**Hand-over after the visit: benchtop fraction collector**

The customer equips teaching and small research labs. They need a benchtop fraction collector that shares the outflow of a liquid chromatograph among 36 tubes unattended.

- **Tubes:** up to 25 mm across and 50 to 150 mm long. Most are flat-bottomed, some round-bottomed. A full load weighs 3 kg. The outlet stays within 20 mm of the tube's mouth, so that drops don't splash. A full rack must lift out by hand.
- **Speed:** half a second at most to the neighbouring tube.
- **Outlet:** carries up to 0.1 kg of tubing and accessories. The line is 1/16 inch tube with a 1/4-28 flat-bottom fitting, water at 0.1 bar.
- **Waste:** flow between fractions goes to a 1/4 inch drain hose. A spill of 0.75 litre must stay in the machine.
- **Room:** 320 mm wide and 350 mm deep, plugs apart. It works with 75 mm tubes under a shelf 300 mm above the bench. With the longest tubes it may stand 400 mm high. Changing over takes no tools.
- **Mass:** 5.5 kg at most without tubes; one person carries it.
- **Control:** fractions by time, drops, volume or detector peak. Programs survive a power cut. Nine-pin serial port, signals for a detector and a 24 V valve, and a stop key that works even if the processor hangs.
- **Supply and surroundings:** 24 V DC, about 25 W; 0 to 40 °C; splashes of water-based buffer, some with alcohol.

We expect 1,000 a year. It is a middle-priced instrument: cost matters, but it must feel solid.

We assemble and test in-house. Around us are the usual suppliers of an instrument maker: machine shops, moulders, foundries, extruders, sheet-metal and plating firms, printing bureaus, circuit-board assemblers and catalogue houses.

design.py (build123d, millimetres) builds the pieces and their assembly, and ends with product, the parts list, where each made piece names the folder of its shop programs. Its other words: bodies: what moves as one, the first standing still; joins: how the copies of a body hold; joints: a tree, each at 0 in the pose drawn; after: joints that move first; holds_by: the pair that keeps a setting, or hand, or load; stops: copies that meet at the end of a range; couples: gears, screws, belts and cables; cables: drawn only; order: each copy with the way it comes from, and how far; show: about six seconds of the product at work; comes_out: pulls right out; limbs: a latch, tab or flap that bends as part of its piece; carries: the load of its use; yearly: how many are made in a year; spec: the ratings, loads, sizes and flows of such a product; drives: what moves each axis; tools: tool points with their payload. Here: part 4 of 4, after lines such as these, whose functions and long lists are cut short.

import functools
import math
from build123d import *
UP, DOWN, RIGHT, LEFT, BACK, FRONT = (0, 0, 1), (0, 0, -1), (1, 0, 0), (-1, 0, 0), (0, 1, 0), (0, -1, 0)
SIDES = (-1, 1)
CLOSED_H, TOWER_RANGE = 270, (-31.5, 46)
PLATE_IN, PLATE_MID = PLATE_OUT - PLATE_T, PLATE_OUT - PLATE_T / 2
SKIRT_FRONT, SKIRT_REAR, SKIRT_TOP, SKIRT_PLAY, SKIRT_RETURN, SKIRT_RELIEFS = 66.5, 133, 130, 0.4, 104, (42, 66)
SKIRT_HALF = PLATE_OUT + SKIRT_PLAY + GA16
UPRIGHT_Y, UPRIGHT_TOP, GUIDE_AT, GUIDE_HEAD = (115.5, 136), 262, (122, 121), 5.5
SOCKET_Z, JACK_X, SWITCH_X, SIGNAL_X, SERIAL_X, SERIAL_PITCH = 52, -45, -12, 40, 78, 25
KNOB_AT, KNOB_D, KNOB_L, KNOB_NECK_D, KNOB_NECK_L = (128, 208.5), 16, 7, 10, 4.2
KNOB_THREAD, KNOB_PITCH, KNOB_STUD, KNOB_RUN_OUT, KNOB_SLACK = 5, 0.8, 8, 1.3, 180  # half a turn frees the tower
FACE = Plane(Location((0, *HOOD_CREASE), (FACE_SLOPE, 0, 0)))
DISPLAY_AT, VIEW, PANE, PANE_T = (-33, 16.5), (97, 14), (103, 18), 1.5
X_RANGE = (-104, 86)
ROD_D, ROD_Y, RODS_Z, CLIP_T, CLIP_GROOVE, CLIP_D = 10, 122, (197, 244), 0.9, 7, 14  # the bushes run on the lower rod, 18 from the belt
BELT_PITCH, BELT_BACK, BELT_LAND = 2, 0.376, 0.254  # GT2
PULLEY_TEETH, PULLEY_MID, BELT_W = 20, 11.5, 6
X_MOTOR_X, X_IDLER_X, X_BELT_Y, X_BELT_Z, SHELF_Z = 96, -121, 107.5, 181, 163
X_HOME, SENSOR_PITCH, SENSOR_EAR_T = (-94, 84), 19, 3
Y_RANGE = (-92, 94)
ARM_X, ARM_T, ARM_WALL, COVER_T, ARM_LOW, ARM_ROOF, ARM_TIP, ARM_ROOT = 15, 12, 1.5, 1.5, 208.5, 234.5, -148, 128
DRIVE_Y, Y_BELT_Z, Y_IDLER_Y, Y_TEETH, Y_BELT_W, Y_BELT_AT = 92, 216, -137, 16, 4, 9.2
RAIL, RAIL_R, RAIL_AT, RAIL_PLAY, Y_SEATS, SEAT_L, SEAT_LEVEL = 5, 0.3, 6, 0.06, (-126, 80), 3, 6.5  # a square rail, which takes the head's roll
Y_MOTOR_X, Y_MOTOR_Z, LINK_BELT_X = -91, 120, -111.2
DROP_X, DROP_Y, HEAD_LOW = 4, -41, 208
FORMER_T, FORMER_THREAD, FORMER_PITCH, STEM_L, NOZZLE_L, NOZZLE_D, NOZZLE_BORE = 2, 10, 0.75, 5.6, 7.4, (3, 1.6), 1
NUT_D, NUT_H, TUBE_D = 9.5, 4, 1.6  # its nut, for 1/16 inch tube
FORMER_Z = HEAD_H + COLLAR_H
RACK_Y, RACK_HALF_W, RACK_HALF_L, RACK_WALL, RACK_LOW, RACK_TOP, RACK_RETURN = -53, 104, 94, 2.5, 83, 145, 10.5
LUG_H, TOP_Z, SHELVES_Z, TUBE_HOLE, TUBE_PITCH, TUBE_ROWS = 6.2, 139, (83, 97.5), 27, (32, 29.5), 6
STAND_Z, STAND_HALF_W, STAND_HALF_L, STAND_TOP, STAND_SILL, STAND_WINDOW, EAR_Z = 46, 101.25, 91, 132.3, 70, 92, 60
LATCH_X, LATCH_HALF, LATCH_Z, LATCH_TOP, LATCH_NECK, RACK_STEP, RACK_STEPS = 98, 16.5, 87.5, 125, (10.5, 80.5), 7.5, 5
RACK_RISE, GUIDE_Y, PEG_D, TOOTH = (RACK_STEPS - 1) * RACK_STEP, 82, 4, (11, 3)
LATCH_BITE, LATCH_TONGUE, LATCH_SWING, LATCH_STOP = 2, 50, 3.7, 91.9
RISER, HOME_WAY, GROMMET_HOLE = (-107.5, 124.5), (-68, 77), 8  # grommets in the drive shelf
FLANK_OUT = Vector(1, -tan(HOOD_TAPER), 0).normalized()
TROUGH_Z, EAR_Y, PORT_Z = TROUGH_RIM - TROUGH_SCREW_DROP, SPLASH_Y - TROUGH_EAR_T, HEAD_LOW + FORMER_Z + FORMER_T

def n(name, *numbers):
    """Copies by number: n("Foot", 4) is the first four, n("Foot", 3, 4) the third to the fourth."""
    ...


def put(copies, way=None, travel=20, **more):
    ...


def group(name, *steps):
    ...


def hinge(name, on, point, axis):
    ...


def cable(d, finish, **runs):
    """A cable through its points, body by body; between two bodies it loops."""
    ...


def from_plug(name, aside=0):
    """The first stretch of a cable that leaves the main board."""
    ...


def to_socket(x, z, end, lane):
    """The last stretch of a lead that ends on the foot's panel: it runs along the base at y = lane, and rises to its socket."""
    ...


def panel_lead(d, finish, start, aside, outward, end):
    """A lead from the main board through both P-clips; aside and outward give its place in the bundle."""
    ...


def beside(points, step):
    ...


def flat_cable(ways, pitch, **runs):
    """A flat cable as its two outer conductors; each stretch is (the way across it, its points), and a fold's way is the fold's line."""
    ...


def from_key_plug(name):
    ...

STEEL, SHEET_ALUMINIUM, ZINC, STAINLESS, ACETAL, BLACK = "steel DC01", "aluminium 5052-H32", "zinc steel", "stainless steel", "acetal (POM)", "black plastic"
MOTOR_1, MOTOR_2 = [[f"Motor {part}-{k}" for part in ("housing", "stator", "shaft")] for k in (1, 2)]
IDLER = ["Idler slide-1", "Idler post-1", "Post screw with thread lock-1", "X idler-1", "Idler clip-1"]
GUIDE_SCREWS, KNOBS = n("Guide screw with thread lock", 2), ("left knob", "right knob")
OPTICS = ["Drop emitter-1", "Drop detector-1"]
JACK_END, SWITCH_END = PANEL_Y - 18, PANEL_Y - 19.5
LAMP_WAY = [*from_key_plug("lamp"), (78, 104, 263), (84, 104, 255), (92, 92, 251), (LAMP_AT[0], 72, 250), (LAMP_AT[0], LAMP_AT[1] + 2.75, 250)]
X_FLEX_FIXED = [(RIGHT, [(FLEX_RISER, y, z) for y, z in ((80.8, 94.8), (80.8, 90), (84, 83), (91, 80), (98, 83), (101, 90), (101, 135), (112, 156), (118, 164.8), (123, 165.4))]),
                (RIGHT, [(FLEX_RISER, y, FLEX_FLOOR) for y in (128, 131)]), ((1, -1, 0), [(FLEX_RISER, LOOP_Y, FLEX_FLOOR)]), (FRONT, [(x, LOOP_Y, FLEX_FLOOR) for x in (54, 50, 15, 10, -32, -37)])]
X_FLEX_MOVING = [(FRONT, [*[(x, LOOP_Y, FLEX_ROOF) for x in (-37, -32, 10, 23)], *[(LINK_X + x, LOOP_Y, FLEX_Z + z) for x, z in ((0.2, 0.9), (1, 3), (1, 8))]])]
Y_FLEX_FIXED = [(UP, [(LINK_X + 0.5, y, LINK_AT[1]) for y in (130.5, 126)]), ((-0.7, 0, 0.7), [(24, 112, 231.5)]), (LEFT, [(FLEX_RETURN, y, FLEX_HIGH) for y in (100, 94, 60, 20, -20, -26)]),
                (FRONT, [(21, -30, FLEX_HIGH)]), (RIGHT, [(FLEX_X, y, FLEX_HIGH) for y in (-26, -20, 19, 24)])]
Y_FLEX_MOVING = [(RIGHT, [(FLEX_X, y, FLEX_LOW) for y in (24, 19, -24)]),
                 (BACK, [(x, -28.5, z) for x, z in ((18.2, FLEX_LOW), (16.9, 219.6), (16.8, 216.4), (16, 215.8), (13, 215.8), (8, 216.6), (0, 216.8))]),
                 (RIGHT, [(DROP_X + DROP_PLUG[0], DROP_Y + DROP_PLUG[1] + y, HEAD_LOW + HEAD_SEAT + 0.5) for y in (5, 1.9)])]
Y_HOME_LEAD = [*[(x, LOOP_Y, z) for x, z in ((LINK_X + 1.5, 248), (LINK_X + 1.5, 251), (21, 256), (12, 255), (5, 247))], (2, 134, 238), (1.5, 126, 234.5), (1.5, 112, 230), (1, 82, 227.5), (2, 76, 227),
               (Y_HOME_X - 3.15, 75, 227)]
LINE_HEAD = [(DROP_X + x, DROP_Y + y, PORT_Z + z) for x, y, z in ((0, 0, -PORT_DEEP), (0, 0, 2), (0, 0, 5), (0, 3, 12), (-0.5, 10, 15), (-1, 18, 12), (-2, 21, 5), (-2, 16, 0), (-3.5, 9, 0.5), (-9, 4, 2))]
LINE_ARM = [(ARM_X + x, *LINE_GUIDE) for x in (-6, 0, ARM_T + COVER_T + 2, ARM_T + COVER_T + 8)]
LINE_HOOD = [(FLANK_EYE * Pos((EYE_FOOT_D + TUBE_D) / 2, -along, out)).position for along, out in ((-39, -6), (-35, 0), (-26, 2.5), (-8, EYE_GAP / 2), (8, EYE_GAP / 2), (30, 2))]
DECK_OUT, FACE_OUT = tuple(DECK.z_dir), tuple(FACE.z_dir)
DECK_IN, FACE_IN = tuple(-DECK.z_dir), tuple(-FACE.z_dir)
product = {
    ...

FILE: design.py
    "joins": [
        *[[copy, piece, "press"] for name, count, piece in (("Foot insert", 4, "Base-1"), ("Base insert", 4, "Base-1"), ("Carriage insert", 3, "Carriage-1"), ("Cap insert", 2, "Head cap-1"),
                                                            ("Flank insert", 1, "Hood-1"))
          for copy in n(name, count)],  # knurled and melted in
        *[[copy, piece, "press"] for name, count, piece in (("Shelf nut", 4, "Drive shelf-1"), ("Side nut", 4, "Drive shelf-1"), ("Flange nut", 2, "Drive shelf-1"),
                                                            ("Board standoff", 4, "Drive shelf-1"), ("Trough nut", 2, "Splash wall-1"), ("Panel nut", 4, "Tower foot-1"), ("Clip nut", 1, "Rear panel-1"),
                                                            ("Gas spring nut", 1, "Drive shelf-1"))
          for copy in n(name, count)],  # self-clinching: the sheet flows into their undercuts
        *[[copy, piece, "press"] for copy, piece in zip(n("Clip stud", 2), ("Drive shelf-1", "Foot panel-1"))],  # self-clinching too
        *[[copy, "Carriage-1", "press"] for copy in [*n("Bush", 2), *n("Pulley bearing outer ring", 2)]],
        *[[copy, "Sliding pulley-1", "press"] for copy in n("Pulley bearing inner ring", 2)],
        *[[f"Bearing outer ring-{k}", f"Side plate-{k}", "press"] for k in (1, 2)],
        *[[copy, "X rod-1", "press"] for copy in n("Buffer ring", 2)],  # stretched over the rod
        *[[copy, "Y rail-1", "press"] for copy in n("Y buffer", 2)],  # stretched over the rail
        ["Idler pin-1", "Arm-1", "press"],
        ["Glass sleeve-1", "Head cap-1", "glue"],
        *[[copy, "Drop board-1", "solder"] for copy in OPTICS],
        *[[copy, "Hood-1", "glue"] for copy in ("Display window-1", "Display overlay-1", "Deck overlay-1", "Key frame-1")],  # the films are self-adhesive
        ["Run lamp-1", "Console floor-1", "glue"],
        ["Power switch-1", "Foot panel-1", "snap"],
        ["Signal socket insert-1", "Signal socket-1", "press"],
        ["Signal socket pins-1", "Signal socket insert-1", "press"],
        ["Gas spring rod-1", "Base-1", "rests"],
        ["Pan-1", "Base-1", "rests"],
        ["Rack stand-1", "Pan-1", "rests"],
        ["Guide plate-1", "Top plate-1", "rests"],
    ],
    "joints": [
        {"name": "tower height", "type": "slide", "on": "frame", "moves": "tower", "at": [0, *GUIDE_AT], "axis": list(UP), "range": list(TOWER_RANGE),
         "after": {name: KNOB_SLACK for name in KNOBS}, "holds_by": ["Hood knob-1", "Tower foot-1"]},
        *[{"name": name, "type": "screw", "on": "tower", "moves": name, "at": [s * SKIRT_HALF, *KNOB_AT], "axis": [s, 0, 0], "pitch": KNOB_PITCH, "range": [0, 360 * KNOB_STUD / KNOB_PITCH], "comes_out": True}
          for s, name in zip(SIDES, KNOBS)],
        {"name": "x", "type": "slide", "on": "tower", "moves": "carriage", "at": [ARM_X, ROD_Y, RODS_Z[0]], "axis": list(RIGHT), "range": list(X_RANGE)},
        {"name": "y", "type": "slide", "on": "carriage", "moves": "head", "at": [ARM_X + RAIL_AT, DROP_Y, Y_BELT_Z], "axis": list(BACK), "range": list(Y_RANGE)},
        hinge("x rotor", "tower", (X_MOTOR_X, X_BELT_Y, SHELF_Z), UP),
        hinge("x idler", "tower", (X_IDLER_X, X_BELT_Y, X_BELT_Z), UP),
        hinge("y rotor", "tower", (Y_MOTOR_X, DRIVE_Y, Y_MOTOR_Z), RIGHT),
        hinge("y shaft", "tower", (0, DRIVE_Y, Y_BELT_Z), RIGHT),
        hinge("y pulley", "carriage", (ARM_X, DRIVE_Y, Y_BELT_Z), RIGHT),
        hinge("y idler", "carriage", (ARM_X + Y_BELT_AT, Y_IDLER_Y, Y_BELT_Z), RIGHT),
        {"name": "rack height", "type": "slide", "on": "frame", "moves": "rack", "at": [0, RACK_Y, TOP_Z], "axis": list(UP), "range": [0, RACK_RISE],
         "after": {"left latch": LATCH_SWING, "right latch": LATCH_SWING}, "holds_by": ["Rack side-1", "left latch"]},
    ],
    "limbs": [  # most of the bending is in the floor's tongue under each post
        {"name": name, "of": "Rack stand-1", "box": [[s * LATCH_X - 3, -LATCH_HALF - 0.5, STAND_Z + 3], [s * LATCH_X + 3, LATCH_HALF + 0.5, STAND_TOP]],
         "at": [s * LATCH_X, 0, STAND_Z + 3], "axis": [0, -s, 0], "range": [0, LATCH_SWING]} for s, name in zip(SIDES, ("left latch", "right latch"))],
    "stops": [
        *[{"joint": "tower height", "at": end, "between": [GUIDE_SCREWS[0], "Tower foot-1"]} for end in TOWER_RANGE],
        *[{"joint": "x", "at": end, "between": [f"Bush-{k}", f"Buffer ring-{k}"]} for k, end in enumerate(X_RANGE, 1)],
        *[{"joint": "y", "at": end, "between": ["Slider-1", f"Y buffer-{k}"]} for k, end in enumerate(Y_RANGE, 1)],
        *[{"joint": "rack height", "at": end, "between": ["Rack side-1", "Rack stand-1"]} for end in (0, RACK_RISE)],
    ],
    "couples": [
        {"follows": "x rotor", "drive": "x", "ratio": -360 / (PULLEY_TEETH * BELT_PITCH), "between": ["Pulley-1", "Belt clamp-1"], "belt": "X belt-1"},
        {"follows": "x idler", "drive": "x rotor", "between": ["X idler-1", "Pulley-1"], "belt": "X belt-1"},
        {"follows": "y pulley", "drive": "y", "ratio": -360 / (Y_TEETH * BELT_PITCH), "between": ["Sliding pulley-1", "Slider-1"], "belt": "Y belt-1"},
        {"follows": "y idler", "drive": "y pulley", "between": ["Y idler-1", "Sliding pulley-1"], "belt": "Y belt-1"},
        {"follows": "y shaft", "drive": "y pulley", "ratio": 1, "between": ["Flatted shaft-1", "Sliding pulley-1"]},  # by two flats, not by teeth
        {"follows": "y rotor", "drive": "y shaft", "between": ["Pulley-2", "Pulley-3"], "belt": "Link belt-1"},
    ],
    "drives": [
        {"joint": "x", "by": ["Motor stator-1", "Motor shaft-1"], "rated": 14, "peak": 20, "speed": 160},
        {"joint": "y", "by": ["Motor stator-2", "Motor shaft-2"], "rated": 12, "peak": 16, "speed": 160},
    ],
    "tools": [{"on": "Drop former-1", "at": [DROP_X, DROP_Y, HEAD_LOW + FORMER_Z - NOZZLE_L], "payload_kg": 0.1}],
    "carries": [{"on": ["Rack shelf-2"], "newtons": 30}],  # 36 full flat-bottomed tubes; pan or bench bears the stand's floor, and the rack is carried by its sides
    # Rails: 24 V 1.6 A from a desktop adapter, by barrel socket and rocker switch to the main board's 2 A fuse; 5 V 0.5 A from its converter.
    # Each motor has a TMC2226 driver (0.9 A a phase, 2 A at most) and a four-core lead. The stop key has a wire in the console's cable that disables both.
    # X home switch: three cores. Y home switch: three cores to the carriage board. Drop counter: soldered to the drop board in the head.
    # Keys, lamp and display: I2C in the console's cable. Valve (24 V, 0.11 A), event mark, pump pulses and detector: signal socket. Computer: serial socket.
    # Two stock high-flex flat cables, 0.1 thick with stiffened tails of 0.3, plug in at both ends: 6 ways at 1.0 pitch, 7 wide, from the main board to the carriage board;
    # 4 ways at 0.5 pitch, 2.5 wide, from there to the drop board. Each is taped down at both ends of its loop, whose legs are 5 longer than half the stroke.
    # The four leads to the foot's panel are sleeved together between two P-clips, 175 apart along the bundle; it rolls at R 25 or more, behind the gas spring and 85 from either side plate.
    "cables": [
        cable(1.6, "red plastic", frame=[(JACK_X, JACK_END, SOCKET_Z), (JACK_X, JACK_END - 3, SOCKET_Z), *[(x, JACK_END - y, SOCKET_Z) for x, y in ((-40, 12), (-30, 15), (-20, 12))],
                                         (SWITCH_X - 3.5, SWITCH_END - 2.5, SOCKET_Z), (SWITCH_X - 3.5, SWITCH_END, SOCKET_Z)]),
        panel_lead(1.6, "red plastic", [*from_plug("power", -1.25), (44, 98, 105), (46, 107, 118)], -1, 3, to_socket(SWITCH_X + 3.5, SOCKET_Z, SWITCH_END, 90)),
        panel_lead(1.6, BLACK, [*from_plug("power", 1.25), (47, 98, 103), (49, 107, 113)], -1, -3, to_socket(JACK_X, SOCKET_Z + 4, JACK_END, 88)),
        panel_lead(3.4, "grey plastic", [*from_plug("serial"), (20, 95, 103), (36, 102, 114)], -2.3, 0,
                   [(91, 109, 56), (83, 108, 53), *[(SERIAL_X, SKIRT_REAR - y, SOCKET_Z) for y in (18, 12, 9)]]),
        panel_lead(4.8, "grey plastic", [*from_plug("signals"), (4, 96, 98), (18, 98, 98), (36, 107, 110)], 1.6, 0, to_socket(SIGNAL_X, SOCKET_Z, SKIRT_REAR - 12, 95)),
        cable(3.6, BLACK, tower=[*from_plug("x motor"), (82, 102, 98), (70, 110, 102), (60, 108.5, 116), (64, X_BELT_Y, 130), (74, X_BELT_Y, 134), (76.8, X_BELT_Y, 134)]),
        cable(3.6, BLACK, tower=[*from_plug("y motor"), (-32, 100, 97), (-42, 102, 87), (-54, 96, 85), (-62, DRIVE_Y, 97), (-62, DRIVE_Y, 100.8)]),
        cable(3.4, "grey plastic", tower=[*from_plug("x home"), (53, 95, 135), (0, 95, 150), (-40, 92, 151), (-58, 84, 150), (*HOME_WAY, 157), (*HOME_WAY, 166), (-75, 77.5, 172), (-84, 79, 168.5), (X_HOME[0] + 3.15, 80, 167)]),
        cable(3.6, "grey plastic", tower=[*from_plug("console"), (37, 96, 126), (0, 96, 140), (-30, 105, 146), (-60, 120, 149), (-94, 124.5, 149), (*RISER, 158), (*RISER, 166), (-109, 128, 176), (-111, 135, 188),
                                        *[(4 - PLATE_IN, 141, z) for z in (203, 220, 236)], (-96, 139, 262), (10, 136, 262), (33, 122, 266), *from_key_plug("main")[::-1]]),
        cable(3.6, "grey plastic", tower=[*from_key_plug("display"), (53, 113, 272), *[FACE.from_local_coords((DISPLAY_AT[0] + x, DISPLAY_AT[1] + 6.5, -17)) for x in (62, 0, -8)]]),
        *[cable(1, finish, tower=beside(LAMP_WAY, (0.55 * s, 0, 0))) for s, finish in zip(SIDES, ("red plastic", BLACK))],
        *flat_cable(6, 1, tower=X_FLEX_FIXED, carriage=X_FLEX_MOVING),
        *flat_cable(4, 0.5, carriage=Y_FLEX_FIXED, head=Y_FLEX_MOVING),
        *[cable(0.8, finish, carriage=beside(Y_HOME_LEAD, (0, k, 0.8 * k))) for k, finish in zip((-1, 0, 1), ("red plastic", "white plastic", BLACK))],
        # The liquid line bends at R 10 over the port, 4 under the console's floor. 170 of it hang free from the hoop to the arm and 260 from there to the hood,
        # in level loops that stay over the head's underside
        cable(TUBE_D, "clear", head=LINE_HEAD, carriage=LINE_ARM, tower=LINE_HOOD),
    ],
    "order": [
        put("Base-1"), put(n("Foot insert", 4), DOWN), put(n("Base insert", 4), UP), put([*n("Foot", 4), *n("Foot washer", 4)], DOWN), put(n("Foot screw", 4), DOWN),
        group("foot", put("Tower foot-1"), put(n("Panel nut", 4), FRONT, 8)), put("@foot", UP), put(n("Tower foot screw", 4), UP),
        group("tower",
              put("Side plate-1"), put(["Bearing outer ring-1", "Bearing inner ring-1"], RIGHT), put("Cord clip-2", RIGHT), put("Clip screw-2", RIGHT),
              group("shelf",
                    put("Drive shelf-1"), put(n("Shelf nut", 4), DOWN, 6), put(n("Side nut", 2), RIGHT, 6), put(n("Side nut", 3, 4), LEFT, 6), put(n("Flange nut", 2), FRONT, 8),
                    put(n("Board standoff", 4), FRONT), put("Gas spring nut-1", UP), put("Clip stud-1", FRONT, 12), put(n("Grommet", 2), UP, 8),
                    put(MOTOR_1, DOWN, 30), put(n("Motor screw with thread lock", 4), UP), put("Pulley-1", UP), put("Grub screw with thread lock-1", RIGHT, 8),
                    put("Main board-1", path=[[0, 2, 0], [0, 0, -80]]), put(n("Board screw", 4), BACK), put("Home switch-1", UP), put(n("X switch screw", 2), UP),
                    group("idler", put("Idler slide-1"), put("Idler post-1", UP), put("Post screw with thread lock-1", DOWN), put("X idler-1", UP), put("Idler clip-1", LEFT, 8)),
                    put("@idler", UP), put("X belt-1", in_place="wound"),
                    put("Tension spring-1", path=[[-2, 0, 0], [0, 0, 30]], aside={copy: [-4, 0, 0] for copy in IDLER}),
                    put(n("Slide screw", 2), UP, 30),  # the spring has tightened the belt
                    *[put(copy, BACK, 12) for copy in ("Lead clip-1", "Stud washer-1", "Stud nut-1")], put(["Gas spring tube-1", "Gas spring rod-1"], DOWN)),
              put("@shelf", RIGHT), put(n("Shelf screw", 2), LEFT),
              group("lower rod", put("X rod-1"), put("Buffer ring-1", LEFT), put("Rod clip-1", BACK)), put("@lower rod", RIGHT, 10),
              group("upper rod", put("X rod-2"), put("Rod clip-3", BACK)), put("@upper rod", RIGHT, 10),

              group("gantry",
                    put("Carriage-1"), put(n("Carriage insert", 3), RIGHT), put("Bush-1", LEFT), put("Bush-2", RIGHT),
                    *[put([f"Pulley bearing {ring} ring-{k}" for ring in ("outer", "inner")], way) for k, way in ((1, LEFT), (2, RIGHT))],
                    put("Home switch-2", FRONT), put(n("Y switch screw", 2), FRONT),
                    group("arm", put("Arm-1"), put("Idler pin-1", RIGHT),
                          group("rail", put("Y rail-1"), put("Slider-1", FRONT, 130), put("Y buffer-1", FRONT, 10), put("Y buffer-2", BACK, 10)), put("@rail", RIGHT, 25),
                          put("Rail screw with thread lock-1", RIGHT)),
                    put("Sliding pulley-1", RIGHT, 25), put("@arm", RIGHT),
                    group("y belt", put("Y idler-1"), put("Y belt-1", path=[[0, -3, 0], [12, 0, 0]])), put("@y belt", RIGHT), put("Tension spring-2", RIGHT),
                    put(n("Arm screw", 3), RIGHT),  # the spring has tightened the belt
                    put("Carriage board-1", RIGHT), put(n("Carriage board screw", 2), RIGHT),
                    group("cover", put("Arm cover-1"), put("Line grommet-1", RIGHT, 8)), put("@cover", RIGHT), put(n("Cover screw", 4), RIGHT),
                    put("Flatted shaft-1", RIGHT, 160), put("Pulley-3", LEFT, 30), put("Grub screw with thread lock-3", UP, 8), put(n("Shaft clip", 2), BACK, 10)),
              put("@gantry", RIGHT, 250), put("Buffer ring-2", RIGHT), put(["Rod clip-2", "Rod clip-4"], BACK),
              group("y motor",
                    put("Motor bracket-1"), put(MOTOR_2, RIGHT, 30), put(n("Motor screw with thread lock", 5, 8), LEFT), put("Pulley-2", LEFT), put("Grub screw with thread lock-2", UP, 8)),
              put("@y motor", BACK, 80), put("Link belt-1", in_place="wound"),  # a closed loop, hung on the shaft before that enters its bearing
              put(n("Bracket screw", 2), RIGHT),
              group("right plate", put("Side plate-2"), put(["Bearing outer ring-2", "Bearing inner ring-2"], LEFT)),
              put("@right plate", RIGHT), put(n("Shelf screw", 3, 4), RIGHT),
              put("Belt clamp-1", path=[[0, -3.2, 0], [0, 0, 12], [0, -60, 0]]), put(n("Clamp screw", 2), FRONT),
              group("wall", put("Splash wall-1"), put(n("Trough nut", 2), BACK), put("Trough-1", FRONT), put("Tube eye-1", FRONT), put(["Eye screw-1", "Trough screw-1"], FRONT)),
              put("@wall", FRONT, 40), put(n("Wall screw", 2), LEFT), put(n("Wall screw", 3, 4), RIGHT)),
        put("@tower", UP, 230), put(GUIDE_SCREWS[0], LEFT), put(GUIDE_SCREWS[1], RIGHT),
        group("drop counter", put("Drop board-1"), put(OPTICS, DOWN)), put("@drop counter", UP),
        group("head", put("Head-1"), put("Drop former-1", UP), put("Inlet nut-1", UP)),
        put("@head", UP),
        group("cap", put("Head cap-1"), put(n("Cap insert", 2), UP), put("Glass sleeve-1", UP)),
        put("@cap", DOWN), put(n("Head screw", 2), UP),
        put("Console floor-1", UP), put(n("Floor screw", 4), UP), put("Run lamp-1", UP),
        group("hood",
              put("Hood-1"), put(n("Key spacer", 5), DECK_IN), put(n("Spacer screw", 5), DECK_OUT), put(n("Display spacer", 4), FACE_IN), put(n("Spacer screw", 6, 9), FACE_OUT),
              put(["Soft keys-1", "Main keys-1"], DECK_IN), put("Display-1", FACE_IN), put(n("Display screw", 4), FACE_IN), put("Key board-1", DECK_IN), put(n("Key board screw", 5), DECK_IN),
              put("Display window-1", FACE_OUT), put("Display overlay-1", FACE_OUT), put("Deck overlay-1", DECK_OUT), put("Key frame-1", DECK_OUT),
              *[put(copy, tuple(FLANK_OUT)) for copy in ("Flank insert-1", "Tube eye-2", "Flank eye screw-1")]),
        put("@hood", UP, 190), put("Hood knob-1", LEFT), put("Hood knob-2", RIGHT),
        group("sockets",
              put("Foot panel-1"), put("Clip stud-2", BACK, 12), put(["Power socket-1", "Power socket contacts-1"], BACK, 25), put("Power socket nut-1", FRONT), put("Power switch-1", BACK, 25),
              put(["Signal socket-1", "Signal socket insert-1", "Signal socket pins-1"], FRONT), put("Serial socket-1", FRONT),
              put([*n("Jack post", 2), "Signal socket nut-1"], BACK), *[put(copy, FRONT, 12) for copy in ("Lead clip-2", "Stud washer-2", "Stud nut-2")]),
        put("@sockets", BACK, 30), put(n("Panel screw", 4), BACK),
        group("rear", put("Rear panel-1"), put("Clip nut-1", FRONT, 8), put("Cord clip-1", BACK), put("Clip screw-1", BACK)),
        put("@rear", BACK, 30), put([*n("Rear screw", 4), *n("Flange screw", 2), *n("Hood screw", 2)], BACK),
        put("Pan-1", UP),
        group("rack",
              put("Rack stand-1"),
              group("tiers", put("Rack side-1"), put("Rack shelf-1", RIGHT), put(n("Tie screw", 4), DOWN), put("Rack shelf-2", RIGHT), put("Top plate-1", RIGHT), put(n("Top plate screw", 2), UP)),
              put("@tiers", path=[[-LATCH_BITE - 0.3, 0, 0], [0, 0, 90]]), put("Rack side-2", RIGHT), put(n("Tie screw", 5, 8), DOWN, 45), put(n("Top plate screw", 3, 4), UP),
              put("Guide plate-1", UP)),
        put("@rack", UP),
    ],
    "show": [
        {"move": {"x": -84, "y": 61.75}, "seconds": 1},
        *[{"move": {"x": -84 + k * TUBE_PITCH[0]}, "seconds": 0.4} for k in range(1, TUBE_ROWS)],
        {"move": {"y": -85.75}, "seconds": 1.1},
        {"move": {"x": X_RANGE[1] - 1, "y": Y_RANGE[1] - 1}, "seconds": 1.3},
        {"move": {name: KNOB_SLACK for name in KNOBS}, "seconds": 0.3},
        {"move": {"tower height": 40}, "seconds": 0.8},
        {"move": {name: 0 for name in KNOBS}, "seconds": 0.3},
    ],
    "spec": {"grams": 4850, "size": [280, 310, CLOSED_H - TOWER_RANGE[0]], "volts": 24, "watts": 25, "celsius": [0, 40],
             "flows": [{"of": "water", "bar": 0.1, "in": [DROP_X, DROP_Y, PORT_Z + NUT_H - 1], "out": [DROP_X, DROP_Y, HEAD_LOW + FORMER_Z - NOZZLE_L + 0.5], "bore": 0.8}]},
}
